Kick-off: powered ankle-foot exoskeleton, right leg

A university sports rehabilitation department wants a powered ankle-foot exoskeleton for people who walk badly. It will be worn in supervised sessions beside a separate, certified muscle stimulator, which is not our scope. We build 20 a year, each fitted to one wearer.

What it must do
- Lift a relaxed foot of 1.1 kg, its centre 50 mm ahead of and 45 mm below the ankle axis, plus its shoe. Drive the ankle with 4 N m continuously, at 265 degrees a second, and 10 N m briefly.
- Let the foot down softly after heel strike: 400 N, acting 35 mm behind the axis.
- Follow the gait from both feet.
- Leave the ankle movable with the power off. One latching action by wearer or helper must cut the motor.
- Run two hours on a charge at a mean 12 W, from a 14.8 V nominal pack.

Fit
- It goes round an ordinary low sneaker, EU 43: heel 85 mm wide, sole 31 mm thick, ankle axis 95 mm above the floor. The shoe may be altered.
- Shank girth is 370 to 410 mm at the calf and 265 to 300 mm above the ankle. Height must adjust by hand, by 35 mm at the calf and 25 mm lower down.
- Free movement from 30 degrees toes up to 50 down, with hard limits beyond.
- At ankle height, nothing more than 100 mm inward or 180 mm outward of the foot's midline.
- No more than 1.5 kg on the leg without the shoe, and 2.5 kg in all with the right shoe.

Strength
- If the wearer stumbles with the ankle at a hard limit, the shin pushes with 200 N about 290 mm above the axis. The frame must survive that without lasting bend.

Use is indoors and dry, apart from sweat.

## Design

**Two very different torques**

I start with what the ankle sees. The foot's centre lies at most √(50² + 45²) = 67 mm from the axis, so holding it up takes 1.1 × 9.81 × 0.067 = 0.7 N m, plus the shoe. The 10 N m peak covers quick reversals. Heel strike asks more: 400 N × 0.035 m = 14 N m, but as braking, where gear friction helps. The stumble is the largest. My upper cuff clamps 292 mm above the axis, so 200 N gives 58.4 N m. No small drive should carry that, so the hard stops and the frame take it, and the drive is sized for walking only.

**A hinge on each side**

One hinge on the outer side would leave the inner side slim. With a stop pin 34 mm from the axis, though, it would take 58.4 / 0.034 = 1,718 N. The upright hangs 7.6 mm beside the main bearing, and my two output bearings stand 9.3 mm apart, so the main one would see 1,718 × (1 + 7.6/9.3) = 3,120 N against a static rating of 2,250 N. With a hinge and a stop on each side, each pin takes 859 N, the 6902 bearing 1,560 N and the 6706 behind it 700 N of 950 N. The flanged F6801 in the inner hinge takes 859 N of 1,040 N. This assumes that both stops meet together, so the slots must be milled alike.

The frame follows: two cuffs on a strut behind the shin, a U-shaped yoke behind the heel, and a stirrup hung from the hinges and fixed through the sole. The yoke's arms stand 132 mm apart inside, and the uprights run 1.24 mm within them.

**Gearing that the wearer can push back**

A worm drive would hold the foot with no current, but it would also lock the ankle with the power off. I choose planetary gears and a flat brushed motor, 50 mm across and 33 mm long, on the outer hinge. The motor gives 0.035 N m/A and is rated at 2.4 A. Two stages of 8 to 1 in a ring of 54 teeth would need suns of fewer than 8 teeth. Three stages of 4 to 1 allow 18 teeth and give 64 to 1.

At 75 per cent efficiency, 2.4 A gives 2.4 × 0.035 × 64 × 0.75 = 4.0 N m, and the 6 A limit gives 10.1. Braking 14 N m takes 14 × 0.75 / (0.035 × 64) = 4.7 A. Speed at 2.4 A is (14.8 − 2.4 × 0.76) / 0.035 / 64 = 5.8 rad/s, or 332 degrees a second. A winding with 0.042 N m/A would need only 2 A, but it would reach 269 degrees a second and fall short as the pack empties. The limit is above the 5 A of one pole in the motor's plug, so each lead takes two.

When the ankle hits a stop, the rotor wants to run on. Only a tolerance ring therefore holds the ring gear, and it slips at 18 N m. At that torque each output planet pin takes 18 / (3 × 0.0108) = 556 N, and a tooth half of it: 278 / (4 × 0.6 × 0.31) = 374 MPa at its root, which calls for case-hardened 16MnCr5. The ankle angle is read by a magnet and sensor on the inner hinge, at the foot, so slip does not shift its zero.

**Carrying the stumble in metal**

The strut is 7075-T6, 16 mm wide and 9.53 mm thick. At the foot of the lower cuff's slot 10.5 mm of width remains: 200 × (292 − 78) / (10.5 × 9.53² / 6) = 269 MPa, against a yield of 503. A 6.35 mm plate would reach about 600. The strut is cut flat and cranked back 8 mm for the calf on a 90 mm radius, since this temper cracks on tight bends. Its slots are milled, because their ends are highly stressed.

The yoke's band carries half the moment in twist: 29.2 N m / (0.21 × 10² × 11 mm³) = 126 MPa in shear. In its corners bending joins the twist, and I estimate 315 MPa there, to be tested. A bent bar would be cheaper in metal, but the inner corners have a 28 mm radius, far too tight for 11 mm of 7075-T6. I mill the yoke from a block, and bore the ears last, when the metal has settled.

Each upright's foot has bevelled flanks, which an M5 thumb screw draws into a vee in the cross bar. The torque thus passes without play, and the shoe comes off with one key. A 6.35 mm foot plate spreads the load into the sole. Between the holes of a row of screws 45 mm of its width remains: 58.4 N m / (45 × 6.35² / 6) = 193 MPa, and about double, 390, at a hole's edge. At 4.76 mm that edge would reach about 690 and yield. The plate ends behind the ball, where the shoe must bend.

The cuffs carry curved, wearer-sized surfaces. At 20 sets a year I print them in PETG rather than pay for moulds. A flanged steel insert goes through each shell and bears on the strut, so that the knob clamps metal on metal and the plastic cannot creep loose. The shells' windows are 20 mm high and have 9 mm corners, which raise the stress about 1 + 2√(10/9) = 3.1 times. Corners of 2 mm would raise it 5.5 times, and the upper shell would yield there a little in a stumble. Most other drive and hinge pieces are milled or turned. Suns, planets and pinion are hobbed, and the ring gear is broached.

**What stays off the leg**

A battery at the calf would shorten the leads, but pack, board, case and switches would push the leg past 1.5 kg. Pack and board go in a pouch at the waist, and the switches on its belt. The pack holds 14.8 V × 2 Ah = 29.6 Wh, and two hours at 12 W take 24. Motor wires and sensor leads run separately down past two thigh straps, with inline connectors. A clip bonded to the upper cuff's shell, clear of the strap, holds the motor's lead and the right shoe's close to the calf. The angle sensor's lead lies in a groove in each cuff. Force sensors under the heel and ball of both feet follow the gait. The latching button opens the motor bridge's supply and leaves the logic running.

**Building and serving it**

Pins and the inner bearing go into the yoke first. The drive is built as a unit, its slip torque checked on the bench, and it is then screwed to the yoke from outside. The uprights follow, then the angle sensor, strut and cuffs. The cross bar and foot plate are bonded into the shoe, which slides up between the uprights until a dowel on each lands on the bar. The sensor cover comes off without disturbing the sensor.

**Check against the brief**

Lifting the foot: met; shoe and stirrup add at most 0.7 kg × 9.81 × 0.11 m = 0.8 N m, which makes 1.5 in all. Continuous and peak torque: to be tested; 4.0 and 10.1 N m need the full 75 per cent from the gears, and the motor must stay cool over a long session. Speed: met by the sum with a cool motor; 265 degrees a second takes 4.63 × 64 × 0.035 + 2.4 × 0.76 = 12.2 V at the motor, and a pack run down to 13.2 V still leaves 1 V for leads and bridge, of which 3 m of wire take 0.2. A winding 80 degrees hotter takes 0.6 V more, so the speed on a nearly empty pack is to be tested with the motor hot. Heel strike: to be tested; 14 N m is within the 6 A limit, but the limiter must not slip early. Running time: energy suffices until the pack has aged to 81 per cent of its capacity, when it must be replaced; the 12 W mean is to be tested. Movement with the power off: nothing locks, but the drag is to be tested. Motor cut-off and gait sensing: provided.

Sneaker: it fits between the uprights, 120 mm apart inside, but with the toes right down its heel passes the yoke by only a few millimetres, so each shoe must be tried. Free movement: met, with stops at 35 degrees up and 55 down. Height: met, with 41 mm at the upper cuff and 28 mm at the lower. Girth: met; the pads make 396 and 283 mm as formed, a 60 degree gap lets them close, and the straps let out. Width: met, with 88 mm inward and 137 mm outward, where the motor ends. Long wire loops at the motor would reach 160 mm and could snag, and so could a motor lead that hangs clear of the calf. On someone who walks badly that means a fall, so the motor's wires are short, stay inside its end and are held to its can with epoxy, and the lead runs through the clip on the upper cuff. The same danger is still open higher up: the angle sensor's lead hangs free between the knees, and the motor's and right shoe's leads cross from the left thigh to the right. All three must run down the right thigh, held close to it, before release; the model doesn't show that yet.

Mass: my budget is 1,925 g, but a frame for the stumble takes more, and I estimate 2.2 kg in all, with 1.3 kg on the leg. Both are inside the limits, to be weighed. Sweat: to be tested; the aluminium is anodised, but the thumb screws are only blackened steel.

Stumble: missed in one place, and the rest to be tested. Nominal stresses are below yield, but I estimate 435 MPa at a dowel hole in the strut, and I expect small local yielding under the thumb screws. Their seats must be wider, by an amount still to be worked out; the leg has 0.2 kg to spare. The model below doesn't have the wider seats yet, and they must come before its release. The inner hinge's one bearing sits 8.2 mm beside its upright, and that tilting load needs a test too. The upper cuff will give about 34 mm. A much harder fall bends the strut. I would trade that for weight, but it stays open: the department must say whether it agrees, and an overload test of the whole frame must show it bending and nothing breaking, as a broken end would lie against the calf.

design.py (build123d, millimetres) builds the pieces and their assembly, and ends with product, the parts list, where each made piece names the folder of its shop programs. Its other words: bodies: what moves as one, the first standing still; joins: how the copies of a body hold; joints: a tree, each at 0 in the pose drawn; after: joints that move first; holds_by: the pair that keeps a setting, or hand, or load; lifted: off the floor for this move; stops: copies that meet at the end of a range; couples: gears, screws, belts and cables; cables: drawn only; order: each copy with the way it comes from, and how far; show: about six seconds of the product at work; stands: false if it is held, hung or bolted down; mounted: what a wall, door or bench holds; comes_out: pulls right out; planet: wheels on a carrier; yearly: how many are made in a year; spec: the ratings, loads, sizes and flows of such a product; drives: what moves each axis; tools: tool points with their payload. Part 1 of 3:

FILE: design.py
"""Powered ankle-foot exoskeleton for the right leg, with its waist pouch, leads and sensing shoes."""
import math
from functools import cache

from build123d import *


# ---- Ankle: the axis runs along x; shank sizes are measured from it
AXIS_Z = 95
LEAN = 8
TOES_UP, TOES_DOWN = 35, 55  # the hard stops, from the sole square to the shank; they lie outside a normal ankle's 20 up and 50 down
STOP_D, STOP_LENGTH, STOP_R, STOP_WAY = 4, 12, 34, 160  # a dowel in each arm of the yoke: its radius, and its angle from the front
STOP_SLOT, STOP_RIM = 5, 13  # it runs clear of the flanks of an arc slot, and meets only its ends
CLEAR = {2: 2.2, 2.5: 2.9, 3: 3.4, 4: 4.5, 5: 5.5}  # clearance holes
SINK = {3: 6.8, 4: 9.1}  # countersinks for ISO 10642
PRESS = 0.02  # dowel holes are reamed this much under size
EDGE = 0.3  # lead-ins and broken edges

# ---- Yoke and strut; they bear 200 N on the upper cuff with the ankle on its stops, 58 N m
YOKE_X, EAR_T = 66, 6
YOKE_BACK, BAND_T = 71, 11  # the heel passes under the band with the toes right down
EAR_X, YOKE_FACE = YOKE_X + EAR_T, YOKE_BACK + BAND_T
YOKE_CORNERS = (28, 36)  # inside and outside
BAND_Z, BAND_FALL = (35.5, 47), 14  # the band's edges at the strut, and the fall of its top toward the front
ARM_TOP, ARM_UNDER = (-54, 32), (-68, 42)  # where each edge of an arm turns down toward the ear, and its angle
OUTER_EAR_D, INNER_EAR_D, CLIP_R = 42, 40, 25
DRIVE_PILOT, EAR_LOBE, YOKE_BLEND = 32, 10, 10
LUG_TOP, LUG_EDGE, LUG_ROOT = 71, 2, 2.3  # behind it stands the strut
STRUT_W, STRUT_SLOT, STRUT_FOOT, STRUT_TOP = 16, 5.5, 32, 305
STRUT_T = 9.53
STRUT_SCREWS = (42, 58)
STRUT_PINS, DOWEL = (50, 66), (3, 10)  # they set the strut square and take its side load
CRANK_Z, CRANK_RISE, CRANK_BACK = 162, 46, 8  # room for the calf
CRANK_BEND = 90  # 7075-T6 of this thickness bends at nine thicknesses
STRUT_SLOTS = ((78, 136), (255, 296))

# ---- Cuffs: radius over the shell, centre, strut face, the knob above the centre, and angles from the rear toward the outside
LOWER = dict(r=52, x=13, y=-15, z=115, face=YOKE_FACE, knob=12, frame=2, bar=62, end=318, hook=90)
UPPER = dict(r=70, x=20, y=-11, z=284, face=YOKE_FACE + CRANK_BACK, knob=8, frame=0, bar=44, end=326, hook=130)
# A flanged insert goes through each shell from the pad's side and bears on the strut, so that the knob clamps metal on metal
INSERT_D, INSERT_GRIP, INSERT_FLANGE, INSERT_TIGHT = 11, 10, (17, 1.5), 0.04
INSERT_RELIEF, INSERT_WELL, KNOB_WASHER = 14, 17.5, (5.3, 11, 1.2)  # room round its end and its flange; a DIN 6796 spring washer keeps the knob tight
SHELL_H, SHELL_FROM, SHELL_TO, SHELL_TAPER = 50, -86, 84, 2
SADDLE_W, SADDLE_RIB, SADDLE_PLAY = 24, 5, 0.5
SADDLE_ROOT = 3  # both wings leave the saddle in this radius, the outer one as thick as its frame
LEAD_GROOVE, LEAD_FLARE = 3, 18  # the lower cuff's groove opens out to twice its width over this length
LEAD_X = (LEAD_GROOVE - STRUT_W - SADDLE_PLAY) / 2
FRAME_LENGTH, FRAME_RISE, FRAME_RIB, WINDOW = 40, 2.5, (4, 4.5), (28, 20)
FRAME_SILL, BUCKLE_POST = (3, 3.5), (6.5, 3)  # the ledges over and under the window: high and proud; the buckle's post: from the bar, and thick
BAR_D, BAR_GAP, BAR_HOLE, BUCKLE_LENGTH, BUCKLE_WALL = 4, 3.5, 4.1, 17, 3  # the strap's end and its tab pass under a steel bar
PAD_T, PAD_H, PAD_DROP = 5, 64, 3
PAD_FROM, PAD_ARC = 96, 300  # it covers the shin's crest, and its gap beside that closes on a thinner leg
# Each strap is riveted to the inner wing, turns round the buckle's bar and is drawn back over itself, where its hook tape grips at any place:
# the upper cuff closes on 330 to 460 of girth, the lower one on 240 to 340
WEB_T, WEB_W, FOLD_R = 1.5, 38, BAR_D / 2 + 0.05
TAB_T, TAB_LENGTH, TAB_H, TAB_CORNER = 1, 30, 36, 5
HOOK_T, HOOK_H = 1, 34
RIVET_AT, RIVET_WALL = 15, 2.4  # from the strap's start, and the wall under its sunk inner head
RIVET_D, RIVET_STEM, RIVET_CAP = 4, 3.2, (9, 0.8)
# A clip on the upper shell holds two leads close to the calf: its loop's inside and slit, its foot's angles, how far the leads lie over the shell, and how far beside the loop's middle
KEEPER_LOOP, KEEPER_SLIT, KEEPER_FOOT, KEEPER_OUT, KEEPER_APART = (3.5, 13), 1.5, (60, 98), 7.85, 3
KNOB = dict(d=24, high=7, neck_d=12, neck=2, stud=20)
THUMB = dict(d=14, high=6, neck_d=10, neck=4, stud=15)
THUMB_KEY, KEY_PLAY = (4, 4, 5.5), 0.05  # a key tightens it to 3 N m: across flats, deep, drilled
RELIEF_D, RELIEF_W = 3.9, 1.6  # behind an M5 stud

# ---- Reducer: three stages of 4 to 1 in one ring; z runs outward from the yoke's ear
MODULE, SUN_TEETH, PLANETS, BACKLASH = 0.6, 18, 3, 0.05
RING_TEETH = 3 * SUN_TEETH
STAGE_RATIO = 1 + RING_TEETH // SUN_TEETH
ORBIT = MODULE * SUN_TEETH
GEAR_D = MODULE * (SUN_TEETH + 2)
FACE, FLOAT, THRUST_T, CARRIER_T, CARRIER_D = 4, 0.1, 0.3, 2.2, 30
STAGE = FACE + 2 * FLOAT + THRUST_T + CARRIER_T
PIN_D, PIN_LENGTHS, PLANET_BORE = 4, (8, 6, 6), 4.05  # the pins' lengths, output stage first
CENTRE_PIN, SUN_BORE = (3, 20), 3.1
SUN_HEX, HEX_TIGHT = 7, 0.04  # the hexagons of suns and hubs are pressed in
THRUST_D, THRUST_BORE = 31.2, 13  # the ring's teeth centre each washer, clear of the sun
BEARING = (15, 28, 7)  # 6902: bore, outside, width; static rating 2250 N, and it takes 1560 N with the ankle on its stops
FLANGE_BEARING = (CARRIER_D, 37, 4)  # 6706, round the last carrier; static rating 950 N, and it takes 700 N
RACE_D, LIP_BORE, SHOULDER_D = 19.2, 25, 17.5
FLANGE_RACE_D, FLANGE_LIP, FLANGE_COLLAR = 32, (35, 1), (31, 0.7)  # the housing and the ring gear stay clear of its inner ring, which stops on a collar
SNAP_RING, SNAP_GROOVE = (25.3, 28.8, 1.2), 1.3  # SB 28, as it sits
SPIGOT, LIP_T = 6.5, 1
BEARING_Z = LIP_T - SPIGOT
SNAP_Z = BEARING_Z + BEARING[2]
OUTPUT_Z = (5.3, 10)  # the last carrier, which is the output shaft's flange
FLOOR_Z = OUTPUT_Z[0] + FLANGE_BEARING[2]
GEAR_Z = [OUTPUT_Z[1] + FLOAT + k * STAGE for k in range(3)]  # output stage first
LID_Z = GEAR_Z[2] + FACE + FLOAT + THRUST_T
RING_D, RING_BORE, RING_PLAY, RING_PROUD = 38, 31.5, 0.1, 0.8
RING_LENGTH = LID_Z - FLOOR_Z - FLOAT
# Only a tolerance ring holds the ring gear. It slips at 18 N m, so that the rotor runs on when the ankle strikes a stop; the angle is read at the foot, and stays true
SLIP_RING, SLIP_Z, SLIP_TORQUE = (RING_D, 40, 10), 14, 18
SLIP_STRIP, SLIP_RIM, SLIP_WAVES, SLIP_TIGHT = 0.3, 1.5, 24, 0.04
SPIGOT_D = DRIVE_PILOT - 0.05
PINION_LENGTH = 4.8

# ---- Gear housing and motor
HOUSING_W, HOUSING_TOP, HOUSING_CORNER = 50, 43, 5
HOUSING_T = LID_Z - RING_PROUD
PLATE_T = 3 + RING_PROUD
CORNER = HOUSING_W / 2 - HOUSING_CORNER
PLATE_SCREWS = [(x, HOUSING_TOP - HOUSING_CORNER) for x in (-CORNER, CORNER)]
DRIVE_SCREWS = [(-CORNER, -CORNER), (CORNER, -CORNER), (CORNER, CORNER)]  # from outside, through plate and housing into the yoke's ear
DRIVE_SEAT = (6, 1.4)  # for their heads: across and deep
PLATE_TAP, HOUSING_EDGE, PLATE_EDGE = 8, 1, 0.5
CHAMBER, CHAMBER_WINGS = (22.5, 38.5), (24, 34)  # the wire chamber's floor and roof, and those of its wide part
CHAMBER_W, CHAMBER_NECK, CHAMBER_DEPTH, CHAMBER_CORNER = 45, 30, 23, 3.5
SOCKET_Z, SOCKET_D = 13.5, 12  # GX12 socket, M12 x 1
GROMMET_AT, GROMMET_HOLE = (16.5, 29), 6.5
MOTOR_D, MOTOR_LENGTH = 50, 33
MOTOR_Z = HOUSING_T + PLATE_T
MOTOR_PILOT, MOTOR_PCD, MOTOR_SHAFT, MOTOR_FLAT, MOTOR_STUB = 13, 25, 5, 2, 7.2  # the motor's face
MOTOR_SCREWS = [(MOTOR_PCD / 2 * math.cos(a), MOTOR_PCD / 2 * math.sin(a)) for a in map(math.radians, (90, 210, 330))]
PLATE_RECESS, PLATE_BORE = RING_D + RING_PLAY, MOTOR_PILOT + 0.03
TAG_Z, TAG_X = 15, 3

# ---- Stirrup
UPRIGHT_X, UPRIGHT_T = 60, 4.76
UPRIGHT_NECK, UPRIGHT_FOOT = 24, 20  # its width at the hub and at the foot
HUB_HEX, HUB_TAP = 12, 7.5
UPRIGHT_Z = UPRIGHT_X + UPRIGHT_T - EAR_X  # its outer face, from the ear's
HUB_END = UPRIGHT_Z - UPRIGHT_T + 0.2
HUB_WASHER = (4.3, 16, 1.5)
BAR_Z = 14
BAR_W, BAR_H, BAR_LIP = 30, 14, 4.5
# Each upright's foot has bevelled flanks, which its screw draws into a vee in the bar's end, so that the torque passes without play
VEE, VEE_DEEP, VEE_ROOM = 30, 4, 1.5  # a flank's angle and depth, and the room behind the foot
FOOT_TIP = (9.5, 2)  # below the screw, and what it narrows on each side as a lead-in
SEAT_PIN_Y = BAR_Z + BAR_H / 2 + DOWEL[0] / 2 - AXIS_Z  # a dowel lands on the bar when the screw's holes are in line
BAR_WINDOWS, BAR_RAIL, BAR_TAP = [(-32.5, 19), (0, 26), (32.5, 19)], 4, 10.5  # each window's middle and length
UPRIGHT_WINDOW = (44, 46, 8)  # below the axis, long, wide
TOE_OUT = 5  # the shoe in its stirrup
FOOT_SCREWS = [(x, y) for x in (-18, 18) for y in (-7, 7)]
FOOT_PLATE_T, INSOLE_T = 6.35, 3.5  # together they bring the foot level with the sole's edge
FOOT_PLATE_Z = BAR_Z + BAR_H / 2
BED_Z = FOOT_PLATE_Z + FOOT_PLATE_T  # the same in both shoes: the plate is let in flush
# Corners and radii: it is widest over the cross bar, where it takes the ankle's torque, and ends behind the ball, where the shoe bends
FOOT_PLATE = [(-19, -56, 16), (19, -56, 16), (29, 5, 80), (17, 110, 15), (-17, 110, 15), (-29, 5, 80)]
INSOLE = [(-34, -60, 31), (34, -60, 31), (34, 35, 90), (46, 140, 70), (14, 208, 20), (-30, 204, 24), (-43, 130, 90), (-33, 35, 90)]
SENSOR_D, SENSOR_T, SENSOR_TAIL = 18.3, 0.46, 47  # FSR 402
# Under heel and ball: x, y, the way of the tail. The heel's lies on the foot plate; the ball's lies wholly ahead of it with its tail across the shoe, so that no film crosses the plate's edge
SENSORS = [(0, -34, 82), (-20, 134, -4)]
LEAD_EXIT = [(34.5, 28), (43.5, 122)]  # where their leads leave the insole

# ---- Inner hinge; z runs from the ear toward the other leg
PIVOT_BEARING, PIVOT_FLANGE = (12, 21, 5), (23, 1.1)  # F6801; static rating 1040 N, and it takes 850 N with the ankle on its stops
PIVOT_PLAY, PIVOT_FLOAT = 0.02, 0.4  # the pivot slides this far each way in its bearing; the drive's side locates the stirrup
PIVOT_END, PIVOT_STUB, PIVOT_COLLAR_D, MAGNET = 4.6, 8, 14.5, (4, 2)
PIVOT_SHIM = (8.05, 14, 0.5)  # between the E-clip and the bearing's inner ring
ECLIP = (6, 12, 0.7)  # DIN 6799: groove, outside, thickness
BOSS_FLANGE, BOSS_NECK, BOSS_H, BOSS_BORE, BOSS_TAP = 4, 25, 7.5, 15, 4.4
BOSS_RELIEF = (17, 1.4)  # its shoulder stays clear of the bearing's inner ring: across, and deep from its face
COVER_D, COVER_TOP, COVER_ROOF = 28, 15.6, 2.2
BOSS_SCREW_R, BOSS_PIN, BOSS_SLOT = 17, (15.5, 225), 4.2  # two screws of its own, and a dowel in a radial slot: radius and angle, and the slot's length
COVER_SCREW_R, COVER_LUG, COVER_WASHER = 16, (7, 10), (2.7, 6, 0.5)  # its lugs: wide, and where the washers bear
BOARD_T = 1.6
ANGLE_BOARD, ANGLE_SCREW_R, ANGLE_SOCKET, ANGLE_LEAD = (13, 24), 9.5, (2.4, 0.4), (-4, 10.7)
SH_HEADER, SH_NOSE, SH_GRIP = (5, 4.25, 2.9), (3.8, 3, 1.6), 2  # JST SH, 3 poles

# ---- Sneakers, EU 43; rows are height, back, front, and half widths at heel, waist and ball
SOLE_H, SOLE_GROOVE = 31, (24, 25.2)
SOLE = (-68, 217, 42.5, 43.5, 53.5)
SOLE_EDGE = [(0, -3), (1.2, -1.2), (4, 0)]  # height and inset of its rounded lower edge
VAMP = [(SOLE_H, -66.5, 215, 40.5, 41.5, 51), (44, -67, 210, 40.5, 41, 49), (56, -66.5, 186, 40, 40, 44), (67, -65.5, 140, 39, 38.5, 37),
        (80, -64, 102, 38, 37.5, 32), (94, -62, 74, 37, 36.5, 29), (110, -59, 52, 35, 34, 27)]
TOPLINE = [(-80, 99), (-58, 98), (-38, 88), (-10, 76), (18, 80), (40, 98), (70, 106)]
LACES, LEATHER = range(72, 150, 15), 3.5
HEEL_TAB, HEEL_STRIP = (76, 68, 96), 19
COUNTER_SEAM, SEAM = [(-34, 72), (-8, 56), (6, 33)], (1.2, 0.8)  # round the heel counter; wide and deep

# ---- Waist pouch, bent round the back; rows are angle, thickness, bottom, top
WAIST_AT, WAIST_TURN, WAIST_R = (-138, 238, 1176), (9, -3, 3.5), 240
POUCH = [(0, 46, -53, 53), (13, 46, -53, 53), (25, 44, -49, 53), (35, 35, -38, 53), (42, 20, -23, 52), (46, 9, -12, 50)]
CLOTH, ZIP_Z, ZIP_W, ZIP_T = 1.5, 36, 12, 1.2
STRIPE_AT, STRIPE_ARC, PORT_AT, PORT_Z = (-25, 25), 2.4, -12, 12
PULLS = [(22.8, 45.8, ZIP_Z + 2, 10), (28.5, 43.2, ZIP_Z + 2, 0), (-44, 14.5, 31, -14)]  # angle, out, height and swing; the last is the end pocket's
SLEEVE, BOOT = (4, 7, 14), (13, 7.5, 10)  # heat-shrink on the leads: bore, outside and long; wide, thick and long
CONTROL_BOARD, CONTROL_HOLES = (90, 54), [(x, y) for x in (-41, 41) for y in (-23, 23)]
CASE_WALL, CASE_GAP, CASE_H, CASE_POST, CASE_POST_D = 2, 0.6, 21, 7, 8
LID_GAP = 0.4  # the lid's posts clamp the board before the rim touches
CASE_W, CASE_D = (s + 2 * (CASE_WALL + CASE_GAP) for s in CONTROL_BOARD)
# Molex Micro-Fit 3.0 headers, no two alike: columns, rows, place along the board's edge, and the way that the mouth faces
PORTS = {"Motor": (2, 1, 13, 90), "Stop": (3, 1, 0.5, 90), "Battery": (2, 2, -12, 90), "Sensor": (4, 2, 14, 0)}
POLE_PITCH, HEADER, HEADER_MOUTH, PLUG_GRIP = 3, (6.65, 9.9, 4.37), 7, 7  # the header of one pole: wide, deep, high
PEG_D, PEG_BACK, PEG_SPAN, BARB = 3, 4.6, 4.7, (1.2, 3.2, 0.6)
PLUG_DROP, SILL = 0.45, 1.5  # a plug stands this far over and under its header, and the case's windows reach below the board's top
USB_PORT = -6
JACK_X, JACK, JACK_AXIS = 30, (9, 14.4, 11), 6.5  # the charging socket, for a 5.5 x 2.1 plug, faces the zip: wide, deep, high
JACK_TAGS, JACK_HOLE = [(0, -13.7), (0, -7.7), (-4.7, -10.7)], 1.6  # from its mouth: centre pin, sleeve and switch
PACK = (52, 70, 32)
CASE_AT, PACK_AT = (3, -8), (-24, -1)  # angle and height
BELT_TURN, BELT_SIDE, BELT_FRONT = (14, 42), 48, 15  # round the hip and the belly
STOP_BOX, STOP_RISE = (30, 100, 22), 45
STOP_WALL, BUTTON_Y, ROCKER_Y, STOP_LEAD = 1.5, 32, -4, (12 - STOP_RISE, 14)  # both switches face forward
STOP_SEAM = (8, 0.8, 0.5)  # between case and lid: from the belt, wide and deep
ROCKER, ROCKER_TAGS = (19, 12.7, 11), (3.5, 17.1)  # the on/off switch's body, and its tags: from the middle, and behind the panel

# ---- The wearer's stance
RIGHT_THIGH = dict(r=79, at=(-3, 80, 654), turn=(0, 0, 0))
LEFT_THIGH = dict(r=88, at=(-218, 114, 660), turn=(17, 0, 0))
THIGH_W, THIGH_LAP = 28, 35
LEFT_FOOT, LEFT_TOE_OUT = (-146, 160, 0), 9

ANKLE = Pos(0, 0, AXIS_Z)
SHANK = ANKLE * Rot(-LEAN, 0, 0)
OUTWARD = Location(Plane((EAR_X, 0, 0), x_dir=(0, 1, 0), z_dir=(1, 0, 0)))
INWARD = Location(Plane((-EAR_X, 0, 0), x_dir=(0, -1, 0), z_dir=(-1, 0, 0)))
DRIVE, HINGE = SHANK * OUTWARD, SHANK * INWARD
WAIST = Pos(WAIST_AT) * Rot(WAIST_TURN)
RIGHT, LEFT = Rot(0, 0, -TOE_OUT), Pos(LEFT_FOOT) * Rot(0, 0, LEFT_TOE_OUT)
FLIP = Rot(180, 0, 0)
BASE = (Align.CENTER, Align.CENTER, Align.MIN)


def polar(r, angle):
    return r * math.cos(math.radians(angle)), r * math.sin(math.radians(angle))


def spanned(length, r):
    """The angle that an arc of this length takes."""
    return math.degrees(length / r)


def section(points, plane=Plane.XZ):
    """A closed outline; on XZ it is the half section (r, z) of a round piece."""
    with BuildSketch(plane) as sketch:
        Polygon(*points, align=None)
    return sketch.sketch


def turned(points):
    with BuildPart() as part:
        revolve(section(points), Axis.Z)
    return part.part


def ring(bore, outside, thick):
    return turned([(bore / 2, 0), (outside / 2, 0), (outside / 2, thick), (bore / 2, thick)])


def rounded_outline(corners):
    with BuildSketch() as sketch:
        Polygon(*[c[:2] for c in corners], align=None)
        for x, y, radius in corners:
            fillet(sketch.vertices().sort_by_distance((x, y, 0))[0], radius)
    return sketch.sketch


def mirrored(shape, plane=Plane.YZ):
    with BuildPart() as part:
        add(mirror(shape, plane, mode=Mode.PRIVATE))
    return part.part


def hexagon(flats, z=0):
    with BuildSketch(Plane.XY.offset(z)) as sketch:
        RegularPolygon(flats / 2, 6, major_radius=False)
    return sketch.sketch


def band(r, thick, start, end, z0, z1):
    """Part of a ring about z; angles count from the rear toward the outside."""
    with BuildPart() as part:
        revolve(section([(r, z0), (r + thick, z0), (r + thick, z1), (r, z1)], Plane.XZ.rotated((0, 0, start - 90))), Axis.Z, end - start)
    return part.part


# ================================================================ Frame

STOP_PINS = [polar(STOP_R, STOP_WAY), polar(STOP_R, 180 - STOP_WAY)]  # on the outer ear and on the inner one
BOSS_SCREWS = [(0, -BOSS_SCREW_R), (0, BOSS_SCREW_R)]
COVER_SCREWS = [(-COVER_SCREW_R, 0), (COVER_SCREW_R, 0)]
ANGLE_SCREWS = [(0, -ANGLE_SCREW_R), (0, ANGLE_SCREW_R)]
# Each ear: its place, its bore, its dowels by diameter, and its M3 threads
EARS = [(OUTWARD, DRIVE_PILOT, {STOP_D: STOP_PINS[0]}, DRIVE_SCREWS), (INWARD, PIVOT_BEARING[1], {STOP_D: STOP_PINS[1], DOWEL[0]: polar(*BOSS_PIN)}, [*BOSS_SCREWS, (0, CLIP_R)])]


def slope(angle):
    return math.tan(math.radians(angle))


def yoke_top(y):
    """The upper edge of band and arm."""
    knee, fall = ARM_TOP
    return BAND_Z[1] - slope(BAND_FALL) * (min(y, knee) + YOKE_FACE) - slope(fall) * max(y - knee, 0)


def yoke_side(outer):
    """Band, arm and ear, seen along the ankle axis; the ear runs out into a lobe at each screw."""
    ear, (knee, fall) = (OUTER_EAR_D if outer else INNER_EAR_D) / 2, ARM_UNDER
    under = [(-YOKE_FACE, BAND_Z[0]), (knee, BAND_Z[0]), (-ear / 2, BAND_Z[0] + slope(fall) * (knee + ear / 2))]
    with BuildSketch() as side:
        Polygon(*under, *[(y, yoke_top(y)) for y in (0, ARM_TOP[0], -YOKE_FACE)], align=None)
        Circle(ear)
        for screw in map(Vector, DRIVE_SCREWS if outer else [(0, CLIP_R)]):
            flare = math.degrees(math.acos((ear - EAR_LOBE / 2) / screw.length))
            right, left = (screw.normalized().rotate(Axis.Z, way * flare) for way in (-1, 1))
            Polygon((0, 0), right * ear, screw + right * EAR_LOBE / 2, screw + left * EAR_LOBE / 2, left * ear, align=None)
            with Locations(screw):
                Circle(EAR_LOBE / 2)
        rim = side.face().outer_wire().order_edges()
        corners = [a @ 1 for a, b in zip(rim, [*rim[1:], rim[0]]) if (a % 1).get_angle(b % 0) > 1 and (a @ 1).X > 1 - YOKE_FACE]
        fillet([side.vertices().sort_by_distance(corner)[0] for corner in corners], YOKE_BLEND)
    return side.sketch


def yoke_plan(inside):
    """The yoke's outside or the room within it, seen from above."""
    half, back = (YOKE_X, YOKE_BACK) if inside else (EAR_X, YOKE_FACE)
    with BuildSketch() as plan:
        with Locations((0, -back)):
            Rectangle(2 * half, back + OUTER_EAR_D, align=(Align.CENTER, Align.MIN))
        fillet(plan.vertices().group_by(Axis.Y)[0], YOKE_CORNERS[not inside])
    return plan.sketch


def yoke_lug():
    """The lug for the strut, seen along the ankle axis."""
    with BuildSketch() as lug:
        with Locations((-YOKE_FACE, BAND_Z[0])):
            Rectangle(BAND_T, LUG_TOP - BAND_Z[0], align=(Align.MIN, Align.MIN))
        fillet(lug.vertices().group_by(Axis.Y)[-1], LUG_EDGE)
    return lug.sketch


def make_yoke():
    """Milled in one piece: its band is deepest behind the heel, where it carries the ankle's torque in twist."""
    with BuildPart() as yoke:
        for side in (-1, 1):
            extrude(Plane.YZ * yoke_side(side > 0), EAR_X, dir=(side, 0, 0))
        extrude(yoke_plan(False), LUG_TOP, both=True, mode=Mode.INTERSECT)
        extrude(yoke_plan(True), LUG_TOP, both=True, mode=Mode.SUBTRACT)
        extrude(Plane.YZ * yoke_lug(), STRUT_W / 2, both=True)
        fillet(yoke.edges().filter_by(lambda e: abs(abs(e.center().X) - STRUT_W / 2) < 0.01 and abs(e.center().Z - yoke_top(e.center().Y)) < 0.01), LUG_ROOT)
        for place, bore, pins, screws in EARS:
            with Locations(place):
                CounterSinkHole(bore / 2, bore / 2 + EDGE, EAR_T, 90)
                for d, pin in pins.items():
                    with Locations(pin):
                        Hole((d - PRESS) / 2, EAR_T)
                with Locations(*screws):
                    Hole(3 / 2, EAR_T)
        with Locations(Plane.XZ.offset(YOKE_FACE)):
            with Locations(*[(0, z) for z in STRUT_SCREWS]):
                Hole(4 / 2, BAND_T)
            with Locations(*[(0, z) for z in STRUT_PINS]):
                Hole((DOWEL[0] - PRESS) / 2, BAND_T)
    return yoke.part


def make_strut():
    """Its origin lies on the face against the yoke, level with the ankle axis."""
    foot, mid = STRUT_FOOT, -STRUT_T / 2
    with BuildPart() as strut:
        with BuildLine(Plane.YZ):
            FilletPolyline((mid, foot), (mid, CRANK_Z), (mid - CRANK_BACK, CRANK_Z + CRANK_RISE), (mid - CRANK_BACK, STRUT_TOP), radius=CRANK_BEND + STRUT_T / 2)
        with BuildSketch(Plane.XY.offset(foot)), Locations((0, mid)):
            Rectangle(STRUT_W, STRUT_T)
        sweep()
        with BuildSketch(Plane.XZ) as front:
            with Locations((0, foot - 1)):
                Rectangle(2 * STRUT_W, STRUT_TOP, align=(Align.CENTER, Align.MIN))
            with Locations((0, (foot + STRUT_TOP) / 2)):
                SlotOverall(STRUT_TOP - foot, STRUT_W, rotation=90, mode=Mode.SUBTRACT)
            for low, high in STRUT_SLOTS:
                SlotCenterPoint((0, (low + high) / 2), (0, high), STRUT_SLOT)
        extrude(amount=2 * (CRANK_BACK + STRUT_T), both=True, mode=Mode.SUBTRACT)
        with Locations(Plane.XZ.offset(STRUT_T)):
            with Locations(*[(0, z) for z in STRUT_SCREWS]):
                Hole(CLEAR[4] / 2, STRUT_T)
            with Locations(*[(0, z) for z in STRUT_PINS]):
                Hole((DOWEL[0] + PRESS) / 2, STRUT_T)
    return strut.part


# ================================================================ Cuffs and straps

def bar_radius(cuff):
    return cuff["r"] + BAR_GAP + BAR_D / 2


def bar_place(cuff):
    return polar(bar_radius(cuff), cuff["bar"] - 90)


def rivet_place(cuff):
    """On the shell's outside, under the pull tab; z points outward."""
    return Rot(0, 0, cuff["end"] - spanned(RIVET_AT, cuff["r"] + WEB_T / 2)) * Pos(0, -cuff["r"]) * Rot(90, 0, 0)


def insert_place(cuff):
    """On the floor of the shell's channel; z points toward the strut."""
    return Pos(-cuff["x"], -cuff["face"] - cuff["y"], cuff["knob"]) * Rot(90, 0, 0)


def cuff_shell(cuff):
    """A shell that thins toward its wings, with a channel for the strut, a ribbed frame round a window, and the strap's buckle."""
    r, face, top = cuff["r"], -cuff["face"] - cuff["y"], SHELL_H / 2
    frame_end, rib = cuff["frame"] + spanned(FRAME_LENGTH, r), spanned(FRAME_RIB[0], r)
    post = [cuff["bar"] - spanned(back, bar_radius(cuff)) for back in (sum(BUCKLE_POST), BUCKLE_POST[0])]
    buckle, sill = 1 + BAR_GAP + BAR_D + BUCKLE_WALL, WINDOW[1] / 2 + FRAME_SILL[0]
    with BuildPart() as shell:
        add(band(r - 6, 6, SHELL_FROM, SHELL_TO, -top, top))
        fillet(shell.edges().filter_by(GeomType.LINE).filter_by(lambda e: abs(e.length - 6) < 0.01), 4)
        with Locations((-cuff["x"], face - SADDLE_RIB)):
            Box(SADDLE_W, 35, SHELL_H, align=(Align.CENTER, Align.MIN, Align.CENTER))
        fillet(shell.edges().filter_by(Axis.Z).group_by(Axis.Y)[0], 2)
        add(band(r - 1, 1 + FRAME_RISE, -spanned(cuff["x"], r), cuff["frame"] + rib, -top, top))
        flanks = shell.edges().filter_by(Axis.Z).filter_by(lambda e: abs(abs(e.center().X + cuff["x"]) - SADDLE_W / 2) < 0.01)
        fillet(flanks.filter_by(lambda e: -0.01 < e.center().length - r < FRAME_RISE + 0.01), SADDLE_ROOT)
        add(band(r - 1, 1 + FRAME_RISE, cuff["frame"], frame_end, -top, top - 3))
        add(band(r - 1, 1 + FRAME_SILL[1], cuff["frame"], frame_end, -sill, sill))
        for start in (cuff["frame"], frame_end - rib):
            add(band(r - 1, 1 + FRAME_RIB[1], start, start + rib, -top, top))
        for z0, z1 in ((-top, -WEB_W / 2 - 1), (WEB_W / 2 + 1, top)):
            add(band(r - 1, buckle, post[0], post[0] + spanned(BUCKLE_LENGTH, r), z0, z1))
        add(band(r - 1, buckle, *post, -top, top))
        with Locations(bar_place(cuff)):
            Hole(BAR_HOLE / 2)
        with Locations((0, SHELL_TAPER)):
            Cylinder(r - SHELL_TAPER, 2 * SHELL_H, mode=Mode.SUBTRACT)
        with BuildSketch(Plane.XZ.rotated((0, 0, (cuff["frame"] + frame_end) / 2)).offset(r / 2)):
            RectangleRounded(*WINDOW, 9)
        extrude(amount=r, mode=Mode.SUBTRACT)
        with Locations(rivet_place(cuff)):
            Hole(CLEAR[RIVET_D] / 2, 2 * RIVET_WALL)
            with Locations((0, 0, -2 * RIVET_WALL)):
                Cylinder(RIVET_CAP[0] / 2 + 0.5, RIVET_WALL, align=BASE, mode=Mode.SUBTRACT)
        with Locations((-cuff["x"], face)):
            Box(STRUT_W + SADDLE_PLAY, 2 * SADDLE_RIB, SHELL_H, align=(Align.CENTER, Align.MAX, Align.CENTER), mode=Mode.SUBTRACT)
            with Locations((LEAD_X, 0)):  # the angle sensor's lead
                Box(LEAD_GROOVE, 2 * LEAD_GROOVE, SHELL_H, mode=Mode.SUBTRACT)
        with Locations(insert_place(cuff)):  # the insert, and the well for its flange under the pad
            CounterBoreHole(INSERT_D / 2, INSERT_RELIEF / 2, LEAD_GROOVE, INSERT_GRIP)
            with Locations(Pos(0, 0, -INSERT_GRIP) * FLIP):
                Cylinder(INSERT_WELL / 2, r / 2, align=BASE, mode=Mode.SUBTRACT)
    return shell.part


INSERT_END = -INSERT_GRIP - INSERT_FLANGE[1]
INSERT_SECTION = [((INSERT_D + INSERT_TIGHT) / 2 - EDGE, 0), ((INSERT_D + INSERT_TIGHT) / 2, -EDGE), ((INSERT_D + INSERT_TIGHT) / 2, -INSERT_GRIP),
                  (INSERT_FLANGE[0] / 2, -INSERT_GRIP), (INSERT_FLANGE[0] / 2, INSERT_END)]


def make_cuff_insert():
    """Its end bridges the strut's slot at z = 0; the knurl that keeps it from turning is drawn smooth"""
    with BuildPart() as insert:
        revolve(section([(0, 0), *INSERT_SECTION, (0, INSERT_END)]), Axis.Z)
        Hole(5 / 2)
    return insert.part


def rolled(r, thick, wide, start, runs):
    """A strip that starts on radius r at an angle and winds toward smaller angles; runs: (straight, inner radius, angle), a negative angle bends outward."""
    at, way = Vector(polar(r + thick / 2, start - 90)), Vector(polar(1, start - 180))
    with BuildPart() as strip:
        with BuildSketch(Plane(at, x_dir=(0, 0, 1), z_dir=way)):
            Rectangle(wide, thick)
        with BuildLine():
            for straight, radius, angle in runs:
                if straight:
                    at = Line(at, at + way * straight) @ 1
                if angle:
                    arc = JernArc(at, way, radius + thick / 2, -angle)
                    at, way = arc @ 1, arc % 1
        sweep()
    return strip.part


def pad_strip(cuff):
    r = cuff["r"] - SHELL_TAPER - PAD_T
    return r, PAD_T, PAD_H, PAD_FROM, [(0, r, PAD_ARC)]


def strap_strip(cuff):
    """From its rivet round the shin, up to the buckle's bar, round that, and back over itself."""
    r, back, bar = cuff["r"], cuff["r"] + WEB_T + HOOK_T, bar_radius(cuff)
    rise, fall = (math.degrees(math.acos(reach / bar)) for reach in (r + WEB_T + FOLD_R, back - FOLD_R))
    free = lambda angle: bar * math.sin(math.radians(angle))
    span = cuff["end"] - cuff["bar"]
    return r, WEB_T, WEB_W, cuff["end"], [(0, r, span - rise), (free(rise), FOLD_R, rise - fall - 180), (free(fall), back, fall - span)]


def tab_strip(cuff):
    r = cuff["r"] + 2 * WEB_T + HOOK_T
    return r, TAB_T, TAB_H, cuff["end"], [(0, r, spanned(TAB_LENGTH, r + TAB_T / 2))]


def hook_strip(cuff):
    """Under the strap's free end; it leaves the pull tab loose for the fingers."""
    r = cuff["r"] + WEB_T
    return r, HOOK_T, HOOK_H, cuff["end"] - spanned(TAB_LENGTH, r), [(0, r, spanned(cuff["hook"], r + HOOK_T / 2))]


def thigh_strip(thigh):
    """Once round the thigh, and on over its own start, where hook tape holds it."""
    r, step = thigh["r"], (WEB_T + 0.1) / 2
    return r, WEB_T, THIGH_W, -20 + THIGH_LAP, [(0, r, 180), (WEB_T, r + step, 180), (WEB_T, r + 2 * step, THIGH_LAP)]


def cuff_strap(cuff):
    with BuildPart() as strap:
        add(rolled(*strap_strip(cuff)))
        with Locations(rivet_place(cuff)):
            Hole(CLEAR[RIVET_D] / 2, WEB_T + HOOK_T / 2)
    return strap.part


def pull_tab(cuff):
    r, thick, wide, start, runs = tab_strip(cuff)
    with BuildPart() as tab:
        add(rolled(r, thick, wide, start, runs))
        fillet(tab.edges().filter_by(lambda e: abs(e.length - thick) < 0.01), TAB_CORNER)
    return tab.part


def make_lower_shell():
    """Through the groove's wide mouth the lead passes beside the yoke's lug when the cuff stands on that"""
    wall, foot = LEAD_X - LEAD_GROOVE / 2 - LOWER["x"], -SHELL_H / 2
    mouth = section([(wall, foot), (wall, foot + LEAD_FLARE), (wall - LEAD_GROOVE, foot)], Plane.XZ.offset(LOWER["face"] + LOWER["y"]))
    with BuildPart() as shell:
        add(cuff_shell(LOWER))
        extrude(mouth, LEAD_GROOVE, dir=(0, 1, 0), mode=Mode.SUBTRACT)
    return shell.part


def make_upper_shell():
    return cuff_shell(UPPER)


def make_lower_pad():
    return rolled(*pad_strip(LOWER))


def make_upper_pad():
    return rolled(*pad_strip(UPPER))


def make_lower_strap():
    return cuff_strap(LOWER)


def make_upper_strap():
    return cuff_strap(UPPER)


def make_lower_tab():
    return pull_tab(LOWER)


def make_upper_tab():
    return pull_tab(UPPER)


def make_lower_hook_tape():
    return rolled(*hook_strip(LOWER))


def make_upper_hook_tape():
    return rolled(*hook_strip(UPPER))


def make_lead_keeper():
    """Its foot is bonded to the shell's edge, clear above the strap, and the leads are pressed in through the slit in its loop."""
    r, low, top = UPPER["r"], WEB_W / 2 + 1, SHELL_H / 2
    with BuildPart() as keeper:
        add(band(r, KEEPER_OUT - KEEPER_LOOP[0] / 2 - 0.6, *KEEPER_FOOT, low, top))
        with BuildSketch(Plane.XY.offset(low)), Locations((r + KEEPER_OUT, 0)):
            RectangleRounded(KEEPER_LOOP[0] + 3, KEEPER_LOOP[1] + 3, 2)
            RectangleRounded(*KEEPER_LOOP, 1, mode=Mode.SUBTRACT)
            Rectangle(KEEPER_LOOP[0], KEEPER_SLIT, align=(Align.MIN, Align.CENTER), mode=Mode.SUBTRACT)
        extrude(amount=top - low)
    return keeper.part


def rivet_head(z, way):
    """The half section of a flat head that bears at z, from its rim to the axis."""
    r, thick = RIVET_CAP[0] / 2, RIVET_CAP[1]
    return [(r, z), (r, z + way * thick / 2), (r - 1, z + way * thick), (0, z + way * thick)]


def make_rivet_stem():
    return turned([(0, WEB_T), (RIVET_STEM / 2, WEB_T), (RIVET_STEM / 2, -RIVET_WALL), *rivet_head(-RIVET_WALL, -1)])


def make_rivet_cap():
    return turned([(0, WEB_T), (RIVET_STEM / 2, WEB_T), (RIVET_STEM / 2, -WEB_T), (RIVET_D / 2, -WEB_T), (RIVET_D / 2, WEB_T), *rivet_head(WEB_T, 1)])


def make_right_thigh_strap():
    return rolled(*thigh_strip(RIGHT_THIGH))


def make_left_thigh_strap():
    return rolled(*thigh_strip(LEFT_THIGH))


def knurled_screw(d, high, neck_d, neck, stud):
    """An M5 screw for the fingers; its neck bears at z = 0."""
    r, top = d / 2, neck + high
    return turned([(0, -stud), (1.9, -stud), (2.5, 0.6 - stud), (2.5, -RELIEF_W), (RELIEF_D / 2, -RELIEF_W), (RELIEF_D / 2, 0), (neck_d / 2, 0), (neck_d / 2, neck),
                   (r - 0.5, neck), (r, neck + 0.5), (r, top - 1.5), (r - 1.5, top), (0, top)])


def make_cuff_knob():
    return knurled_screw(**KNOB)


def make_thumb_screw():
    """Fingers start it, and a key in its hexagon socket tightens it."""
    flats, deep, drilled = THUMB_KEY
    top = THUMB["neck"] + THUMB["high"]
    with BuildPart() as screw:
        add(knurled_screw(**THUMB))
        with Locations((0, 0, top)):
            Hole(flats / 2, drilled)
        extrude(hexagon(flats + KEY_PLAY, top), -deep, mode=Mode.SUBTRACT)
    return screw.part


# ================================================================ Drive

def flank(teeth, inner, outer, play, steps=5):
    """Radius and half angle along an involute tooth of 20 degrees."""
    pitch = MODULE * teeth / 2
    base = pitch * math.cos(math.radians(20))
    roll = lambda r: math.tan(a := math.acos(min(base / r, 1))) - a
    half = (math.pi * MODULE / 2 - play) / (2 * pitch) + roll(pitch)
    start = max(inner, base)
    return [(r, math.degrees(half - roll(r))) for r in (start + (outer - start) * (k / (steps - 1)) ** 1.5 for k in range(steps))]


def toothed(teeth, inner, outer, play):
    """A wheel's outline, with a tooth on +x."""
    side, pitch = flank(teeth, inner, outer, play), 360 / teeth
    (start, root), (_, tip) = side[0], side[-1]
    with BuildSketch() as wheel:
        with BuildLine():
            for a in (k * pitch for k in range(teeth)):
                for way in (-1, 1):
                    Spline(*[polar(r, a + way * half) for r, half in side])
                    if start > inner:
                        Line(polar(inner, a + way * root), polar(start, a + way * root))
                ThreePointArc(polar(outer, a - tip), polar(outer, a), polar(outer, a + tip))
                ThreePointArc(polar(inner, a + root), polar(inner, a + pitch / 2), polar(inner, a + pitch - root))
        make_face()
    return wheel.sketch


@cache
def spur():
    return toothed(SUN_TEETH, ORBIT / 2 - 1.25 * MODULE, GEAR_D / 2, BACKLASH)


RING_SPACES = (RING_TEETH, RING_BORE / 2, MODULE * (RING_TEETH / 2 + 1.25), -BACKLASH)
PLANET_PINS = [polar(ORBIT, 360 / PLANETS * k) for k in range(PLANETS)]
SUN_FACE = STAGE - CARRIER_T - FLOAT
RING_SECTION = [(0, 0), (RING_D / 2 - 0.4, 0), (RING_D / 2, 1.5), (RING_D / 2, RING_LENGTH - EDGE), (RING_D / 2 - EDGE, RING_LENGTH), (0, RING_LENGTH)]


def make_ring_gear():
    """Its rim stands on the flange bearing's outer ring; its outside is smooth, and slips in the tolerance ring."""
    with BuildPart() as gear:
        revolve(section(RING_SECTION), Axis.Z)
        extrude(toothed(*RING_SPACES), RING_LENGTH, dir=(0, 0, 1), mode=Mode.SUBTRACT)
        Cylinder(FLANGE_LIP[0] / 2, FLANGE_COLLAR[1], align=BASE, mode=Mode.SUBTRACT)
    return gear.part


def make_tolerance_ring():
    """A split strip whose waves press inward on the ring gear; they are drawn solid"""
    bore, outside, wide = SLIP_RING
    inner, outer, pitch = (bore - SLIP_TIGHT) / 2, (outside + SLIP_TIGHT) / 2, 360 / SLIP_WAVES
    with BuildPart() as strip:
        add(band(outer - SLIP_STRIP, SLIP_STRIP, pitch / 8, 360 - pitch / 8, 0, wide))
        with PolarLocations(0, SLIP_WAVES):
            add(band(inner, outer - inner, pitch / 3, 2 * pitch / 3, SLIP_RIM, wide - SLIP_RIM))
    return strip.part


def make_snap_ring():
    bore, outside, thick = SNAP_RING
    return band(bore / 2, (outside - bore) / 2, 10, 350, 0, thick)


def make_planet():
    with BuildPart() as gear:
        extrude(spur(), FACE, dir=(0, 0, 1))
        Hole(PLANET_BORE / 2)
    return gear.part


def make_sun():
    """Its hexagon sits in the carrier of the stage before."""
    with BuildPart() as gear:
        extrude(spur(), SUN_FACE, dir=(0, 0, 1))
        extrude(hexagon(SUN_HEX, SUN_FACE), CARRIER_T)
        Hole(SUN_BORE / 2)
    return gear.part


def pinion_bore():
    """The motor's shaft with its flat, and room for retaining compound."""
    with BuildSketch() as bore:
        Circle(MOTOR_SHAFT / 2 + 0.05)
        with Locations((MOTOR_FLAT + 0.05, 0)):
            Rectangle(2, MOTOR_SHAFT, align=(Align.MIN, Align.CENTER), mode=Mode.SUBTRACT)
    return bore.sketch


def make_motor_pinion():
    with BuildPart() as gear:
        extrude(spur(), PINION_LENGTH, dir=(0, 0, 1))
        extrude(pinion_bore(), PINION_LENGTH, dir=(0, 0, 1), mode=Mode.SUBTRACT)
    return gear.part


def make_carrier():
    with BuildPart() as carrier:
        Cylinder(CARRIER_D / 2, CARRIER_T, align=BASE)
        chamfer(carrier.faces().sort_by(Axis.Z)[-1].edges(), EDGE)
        extrude(hexagon(SUN_HEX - HEX_TIGHT), CARRIER_T, mode=Mode.SUBTRACT)
        with Locations(*PLANET_PINS):
            Hole((PIN_D - PRESS) / 2)
    return carrier.part


def hub_end(d, shoulder):
    """The half section of a shaft's end in the upright, before its hexagon is cut."""
    return [(0, HUB_END), (HUB_HEX / 2 - 0.3, HUB_END), (d / 2, HUB_END + (d - HUB_HEX) / 2 + 0.3), (d / 2, shoulder)]


def hex_waste(shoulder):
    with BuildPart() as waste:
        with BuildSketch(Plane.XY.offset(HUB_END)):
            Circle(BEARING[0])
            RegularPolygon(HUB_HEX / 2, 6, major_radius=False, mode=Mode.SUBTRACT)
        extrude(amount=shoulder - HUB_END)
    return waste.part


SHAFT_HEX_END = UPRIGHT_Z + 0.3
SHAFT_SECTION = [*hub_end(BEARING[0], SNAP_Z), (SHOULDER_D / 2, SNAP_Z), (SHOULDER_D / 2, OUTPUT_Z[0]), (CARRIER_D / 2 - EDGE, OUTPUT_Z[0]), (CARRIER_D / 2, OUTPUT_Z[0] + EDGE),
                 (CARRIER_D / 2, FLOOR_Z), (FLANGE_COLLAR[0] / 2, FLOOR_Z), (FLANGE_COLLAR[0] / 2, OUTPUT_Z[1]), (0, OUTPUT_Z[1])]


def make_output_shaft():
    """The last carrier and the ankle's outer pivot in one."""
    with BuildPart() as shaft:
        revolve(section(SHAFT_SECTION), Axis.Z)
        add(hex_waste(SHAFT_HEX_END), mode=Mode.SUBTRACT)
        Hole((CENTRE_PIN[0] - PRESS) / 2)
        with Locations(Pos(0, 0, HUB_END) * FLIP):
            Hole(4 / 2, HUB_TAP)
            Hole(3.3 / 2, HUB_TAP + 2)
        with Locations(*PLANET_PINS):
            Hole((PIN_D - PRESS) / 2)
    return shaft.part


HUB_SPACER = (BEARING[0] + 0.1, SHOULDER_D, BEARING_Z - UPRIGHT_Z)


def make_hub_spacer():
    return ring(*HUB_SPACER)


def make_thrust_washer():
    return ring(THRUST_BORE, THRUST_D, THRUST_T)


def housing_outline():
    with BuildSketch() as outline:
        with Locations((0, HOUSING_TOP)):
            RectangleRounded(HOUSING_W, HOUSING_TOP + HOUSING_W / 2, HOUSING_CORNER, align=(Align.CENTER, Align.MAX))
    return outline.sketch


def chamber_outline():
    with BuildSketch() as outline:
        for wide, (floor, roof) in ((CHAMBER_NECK, CHAMBER), (CHAMBER_W, CHAMBER_WINGS)):
            with Locations((0, floor)):
                RectangleRounded(wide, roof - floor, CHAMBER_CORNER, align=(Align.CENTER, Align.MIN))
    return outline.sketch


BEARING_SEATS = [(FLANGE_BEARING[1], FLOOR_Z, OUTPUT_Z[0]), (BEARING[1], OUTPUT_Z[0] - FLANGE_LIP[1], BEARING_Z)]  # diameter, mouth and floor


def make_gear_housing():
    with BuildPart() as housing:
        extrude(housing_outline(), HOUSING_T)
        chamfer(housing.faces().sort_by(Axis.Z)[0].edges(), HOUSING_EDGE)
        with BuildSketch():
            Circle(SPIGOT_D / 2)
        extrude(amount=-SPIGOT)
        chamfer(housing.faces().sort_by(Axis.Z)[0].edges(), 0.5)
        with Locations((0, 0, HOUSING_T)):
            CounterSinkHole(SLIP_RING[1] / 2, SLIP_RING[1] / 2 + EDGE, HOUSING_T - SLIP_Z, 90)
            Hole((RING_D + RING_PLAY) / 2, HOUSING_T - FLOOR_Z)
            with Locations(*PLATE_SCREWS):
                Hole(3 / 2, PLATE_TAP)
                Hole(2.5 / 2, PLATE_TAP + 1.5)
            with Locations(*DRIVE_SCREWS):
                Hole(CLEAR[3] / 2)
        for d, top, bottom in BEARING_SEATS:
            with Locations((0, 0, top)):
                CounterSinkHole(d / 2, d / 2 + EDGE, top - bottom, 90)
        with Locations((0, 0, OUTPUT_Z[0])):
            CounterBoreHole(LIP_BORE / 2, FLANGE_LIP[0] / 2, FLANGE_LIP[1], OUTPUT_Z[0] + SPIGOT)
        with Locations((0, 0, SNAP_Z)):
            Cylinder(SNAP_RING[1] / 2, SNAP_GROOVE, align=BASE, mode=Mode.SUBTRACT)
        extrude(Plane.XY.offset(HOUSING_T) * chamber_outline(), -CHAMBER_DEPTH, mode=Mode.SUBTRACT)
        with Locations(Pos(0, HOUSING_TOP, SOCKET_Z) * Rot(-90, 0, 0)):
            Hole(SOCKET_D / 2, HOUSING_TOP - CHAMBER[1])
    return housing.part


def make_motor_plate():
    """The ring gear's end centres it, and it centres the motor."""
    with BuildPart() as plate:
        extrude(housing_outline(), PLATE_T)
        chamfer(plate.faces().sort_by(Axis.Z)[-1].edges(), PLATE_EDGE)
        with Locations(FLIP):
            Hole(PLATE_RECESS / 2, RING_PROUD)
        Hole(PLATE_BORE / 2)
        with Locations(*[Pos(x, y, RING_PROUD) * FLIP for x, y in MOTOR_SCREWS]):
            CounterSinkHole(CLEAR[3] / 2, SINK[3] / 2, PLATE_T, 90)
        with Locations(*PLATE_SCREWS):
            Hole(CLEAR[3] / 2)
        with Locations(*[(x, y, PLATE_T) for x, y in DRIVE_SCREWS]):
            CounterBoreHole(CLEAR[3] / 2, DRIVE_SEAT[0] / 2, DRIVE_SEAT[1])
        with Locations(GROMMET_AT):
            Hole(GROMMET_HOLE / 2)
    return plate.part

def make_motor():
    """The can with its magnets, bearing bosses, cooling slots and two tags; the face is at z = 0."""
    r, end, bore = MOTOR_D / 2, MOTOR_LENGTH, MOTOR_SHAFT / 2 + 0.02
    with BuildPart() as motor:
        revolve(section([(bore, -2), (MOTOR_PILOT / 2, -2), (MOTOR_PILOT / 2, 0), (r, 0), (r, end), (7, end), (6, end + 1.5), (bore, end + 1.5), (bore, end - 3), (6, end - 3),
                         (6, end - 1.2), (r - 1.2, end - 1.2), (r - 1.2, 23), (19.5, 23), (19.5, 4.5), (bore, 4.5)]), Axis.Z)
        fillet(motor.edges().filter_by(GeomType.CIRCLE).filter_by(lambda e: abs(e.radius - r) < 0.01), 1)
        with Locations(*[Pos(x, y) * FLIP for x, y in MOTOR_SCREWS]):
            Hole(3 / 2, 4)
        with Locations((0, 0, end - 1)), PolarLocations(r - 1, 4, 52), Locations((0, -3), (0, 3)):
            Box(8, 2.2, 10, mode=Mode.SUBTRACT)
        with Locations((0, r + 0.5, TAG_Z)):
            Box(11, 3, 5)
            with Locations((-TAG_X, 3.5), (TAG_X, 3.5)):
                Box(2.8, 5, 0.6)
    return motor.part


def make_motor_rotor():
    """Shaft, slotted armature and commutator"""
    with BuildPart() as rotor:
        with BuildSketch(Plane.XY.offset(8)):
            Circle(19)
            with PolarLocations(15, 9):
                Rectangle(10, 2.5, mode=Mode.SUBTRACT)
        extrude(amount=12)
        revolve(section([(0, -MOTOR_STUB), (MOTOR_SHAFT / 2 - EDGE, -MOTOR_STUB), (MOTOR_SHAFT / 2, EDGE - MOTOR_STUB), (MOTOR_SHAFT / 2, 4.6), (4, 4.6), (4, 5.5), (15, 5.5), (15, 22.5), (6, 22.5),
                         (6, MOTOR_LENGTH - 3.1), (MOTOR_SHAFT / 2, MOTOR_LENGTH - 3.1), (MOTOR_SHAFT / 2, MOTOR_LENGTH + 1), (0, MOTOR_LENGTH + 1)]), Axis.Z)
        with Locations((MOTOR_FLAT, 0, -MOTOR_STUB)):
            Box(2, MOTOR_SHAFT, PINION_LENGTH - 0.1, align=(Align.MIN, Align.CENTER, Align.MIN), mode=Mode.SUBTRACT)
    return rotor.part


def make_motor_socket():
    with BuildPart() as socket:
        revolve(section([(0, -7), (SOCKET_D / 2, -7), (SOCKET_D / 2, 0), (7.5, 0), (7.5, 2), (SOCKET_D / 2, 2), (SOCKET_D / 2, 7), (4.6, 7), (4.6, 1), (0, 1)]), Axis.Z)
        with Locations(*[(x, y, -8) for x in (-2, 2) for y in (-1, 1)]):  # two pins to a lead
            Cylinder(0.9, 3)
    return socket.part


def make_motor_plug():
    with BuildPart() as plug:
        revolve(section([(0, 1), (4.55, 1), (4.55, 7), (SOCKET_D / 2, 7), (SOCKET_D / 2, 2.5), (7.5, 2.5), (7.5, 10), (6, 10.5), (6, 24), (4.5, 27), (4.5, 31), (2.2, 31), (2.2, 22), (0, 22)]), Axis.Z)
        with Locations((0, 0, 16)):  # the clamp's ears
            Box(4, 20, 6)
    return plug.part


def make_grommet():
    r = GROMMET_HOLE / 2
    return turned([(2, -1.2), (r + 1, -1.2), (r + 1, 0), (r, 0), (r, PLATE_T), (r + 1.5, PLATE_T), (r + 0.5, PLATE_T + 8), (2, PLATE_T + 8)])


# ================================================================ Stirrup and inner hinge

DROP = AXIS_Z - BAR_Z
STOP_SLACK = spanned((STOP_SLOT - STOP_D) / 2, STOP_R)
STOP_ENDS = (STOP_WAY - TOES_UP + STOP_SLACK, STOP_WAY + TOES_DOWN - STOP_SLACK)
FOOT_EDGE = [(UPRIGHT_FOOT / 2, BAR_H - DROP), (UPRIGHT_FOOT / 2, -DROP - BAR_H / 2), (UPRIGHT_FOOT / 2 - FOOT_TIP[1], -DROP - FOOT_TIP[0])]
VEE_SLOPE = slope(VEE)
BEVEL_TIP = 0.3  # the point of the bevel lies this far outside the foot's edge


def stop_arc(wide):
    with BuildSketch() as slot:
        SlotArc(Edge.make_circle(STOP_R, start_angle=STOP_ENDS[0], end_angle=STOP_ENDS[1]), wide)
    return slot.sketch


def upright_outline():
    """A leg, and behind the hub a sector for the stop's slot."""
    hub, ends = UPRIGHT_NECK / 2, [Vector(polar(STOP_R, a)) for a in STOP_ENDS]
    with BuildSketch() as outline:
        Circle(hub)
        half = [(hub, 0), (hub, -STOP_R), *FOOT_EDGE]
        Polygon(*[(-x, y) for x, y in half], *half[::-1], align=None)
        add(stop_arc(STOP_RIM))
        flare = math.degrees(math.acos((hub - STOP_RIM / 2) / STOP_R))
        sides = [(Vector(polar(hub, a)), end + Vector(polar(STOP_RIM / 2, a))) for end, a in zip(ends, (STOP_ENDS[0] - flare, STOP_ENDS[1] + flare))]
        Polygon(*sides[0], ends[0], polar(STOP_R, sum(STOP_ENDS) / 2), ends[1], *sides[1][::-1], align=None)
        fillet([v for v in outline.vertices() if abs(v.X + hub) < 0.01 and -STOP_R + 1 < v.Y < -1], 6)
    return outline.sketch


def bevel_line():
    """Down one flank, round the tip and up the other."""
    half = [(x + BEVEL_TIP * out, y - BEVEL_TIP * down) for (x, y), out, down in zip(FOOT_EDGE, (1, 1, 0.6), (8, 0.3, 1))]
    return [*half, *[(-x, y) for x, y in half[::-1]]]


def upright_window():
    with BuildSketch() as window, Locations((0, -UPRIGHT_WINDOW[0])):
        SlotOverall(*UPRIGHT_WINDOW[1:], rotation=90)
    return window.sketch


def upright():
    """Its face toward the shoe lies at z = 0."""
    with BuildPart() as part:
        extrude(upright_outline(), UPRIGHT_T, dir=(0, 0, 1))
        extrude([hexagon(HUB_HEX - HEX_TIGHT).face(), stop_arc(STOP_SLOT).face(), upright_window().face()], UPRIGHT_T, dir=(0, 0, 1), mode=Mode.SUBTRACT)
        for z in (0, VEE_DEEP + BEVEL_TIP):
            with BuildSketch(Plane.XY.offset(z)):
                with BuildLine():
                    Polyline(*bevel_line())
                    offset(amount=BEVEL_TIP + (VEE_DEEP - z) * VEE_SLOPE)
                make_face()
        loft(ruled=True, mode=Mode.SUBTRACT)
        with Locations((0, -DROP, UPRIGHT_T)):
            Hole(CLEAR[5] / 2)
        with Locations((0, SEAT_PIN_Y, UPRIGHT_T)):
            Hole((DOWEL[0] - PRESS) / 2)
    return part.part


def make_upright():
    return upright()


def make_inner_upright():
    return mirrored(upright(), Plane.XY)


BAR_FLOOR = UPRIGHT_X - VEE_ROOM


def bar_vee(side, beyond=0):
    """The seat for an upright's foot, seen from above."""
    half = [(side * x, UPRIGHT_FOOT / 2 + (x - UPRIGHT_X - VEE_DEEP) * VEE_SLOPE) for x in (BAR_FLOOR, UPRIGHT_X + BAR_LIP + beyond)]
    with BuildSketch() as vee:
        Polygon(*[(x, -side * y) for x, y in half], *[(x, side * y) for x, y in half[::-1]], align=None)
        fillet(vee.vertices().group_by(Axis.X)[0 if side > 0 else -1], 2.2)
    return vee.sketch


def bar_outline():
    with BuildSketch() as outline:
        Rectangle(2 * (UPRIGHT_X + BAR_LIP), BAR_W)
        chamfer(outline.vertices(), 1)
        add([bar_vee(side, 1) for side in (-1, 1)], mode=Mode.SUBTRACT)
        for x, length in BAR_WINDOWS:
            with Locations((x, 0)):
                RectangleRounded(length, BAR_W - 2 * BAR_RAIL, 4.5, mode=Mode.SUBTRACT)
    return outline.sketch


def make_cross_bar():
    """It passes through the sole; each upright slides into a vee at its end"""
    with BuildPart() as bar:
        extrude(bar_outline(), BAR_H / 2, both=True)
        with Locations(*FOOT_SCREWS):
            Hole(4 / 2)
        with Locations(*[Pos(side * BAR_FLOOR, 0, 0) * Rot(0, side * 90, 0) for side in (-1, 1)]):
            Hole(5 / 2, BAR_TAP)
            Hole(4.2 / 2, BAR_TAP + 2)
    return bar.part


FOOT_PLATE_HOLES = [Vector(screw).rotate(Axis.Z, TOE_OUT) + Vector(0, 0, FOOT_PLATE_T) for screw in FOOT_SCREWS]


def make_foot_plate():
    """It is bonded into the sole, flush with its bed, and its screws are flush with it"""
    with BuildPart() as plate:
        extrude(rounded_outline(FOOT_PLATE), FOOT_PLATE_T, dir=(0, 0, 1))
        with Locations(*FOOT_PLATE_HOLES):
            CounterSinkHole(CLEAR[4] / 2, SINK[4] / 2, FOOT_PLATE_T, 90)
    return plate.part


def sensor_tail(sensor):
    x, y, way = sensor
    return Vector(x, y) + Vector(polar(SENSOR_TAIL, way))


def insole_outline():
    with BuildSketch() as outline:
        add(rounded_outline(INSOLE))
        for sensor, leave in zip(SENSORS, LEAD_EXIT):
            SlotCenterPoint(leave, sensor_tail(sensor), 5, mode=Mode.SUBTRACT)
    return outline.sketch


def make_insole():
    with BuildPart() as insole:
        extrude(insole_outline(), INSOLE_T, dir=(0, 0, 1))
    return insole.part


def make_force_sensor():
    with BuildPart() as sensor:
        Cylinder(SENSOR_D / 2, SENSOR_T, align=BASE)
        Box(SENSOR_TAIL, 6.35, SENSOR_T, align=(Align.MIN, Align.CENTER, Align.MIN))
    return sensor.part


PIVOT_SEAT = PIVOT_FLANGE[1] - PIVOT_BEARING[2]
PIVOT_JOURNAL = (PIVOT_SEAT - PIVOT_FLOAT, PIVOT_FLANGE[1] + PIVOT_FLOAT)
PIVOT_GROOVE = tuple(PIVOT_JOURNAL[1] + PIVOT_SHIM[2] + z for z in (0, 0.05 + ECLIP[2]))
PIVOT_SECTION = [*hub_end(PIVOT_COLLAR_D, PIVOT_JOURNAL[0]),
                 *(((PIVOT_BEARING[0] - PIVOT_PLAY) / 2 - back, z) for back, z in ((0, PIVOT_JOURNAL[0]), (0, PIVOT_JOURNAL[1] - EDGE), (EDGE, PIVOT_JOURNAL[1]))),
                 (PIVOT_STUB / 2, PIVOT_JOURNAL[1]), (PIVOT_STUB / 2, PIVOT_GROOVE[0]), (ECLIP[0] / 2, PIVOT_GROOVE[0]), (ECLIP[0] / 2, PIVOT_GROOVE[1]), (PIVOT_STUB / 2, PIVOT_GROOVE[1]),
                 (PIVOT_STUB / 2, PIVOT_END - EDGE), (PIVOT_STUB / 2 - EDGE, PIVOT_END), (0, PIVOT_END)]
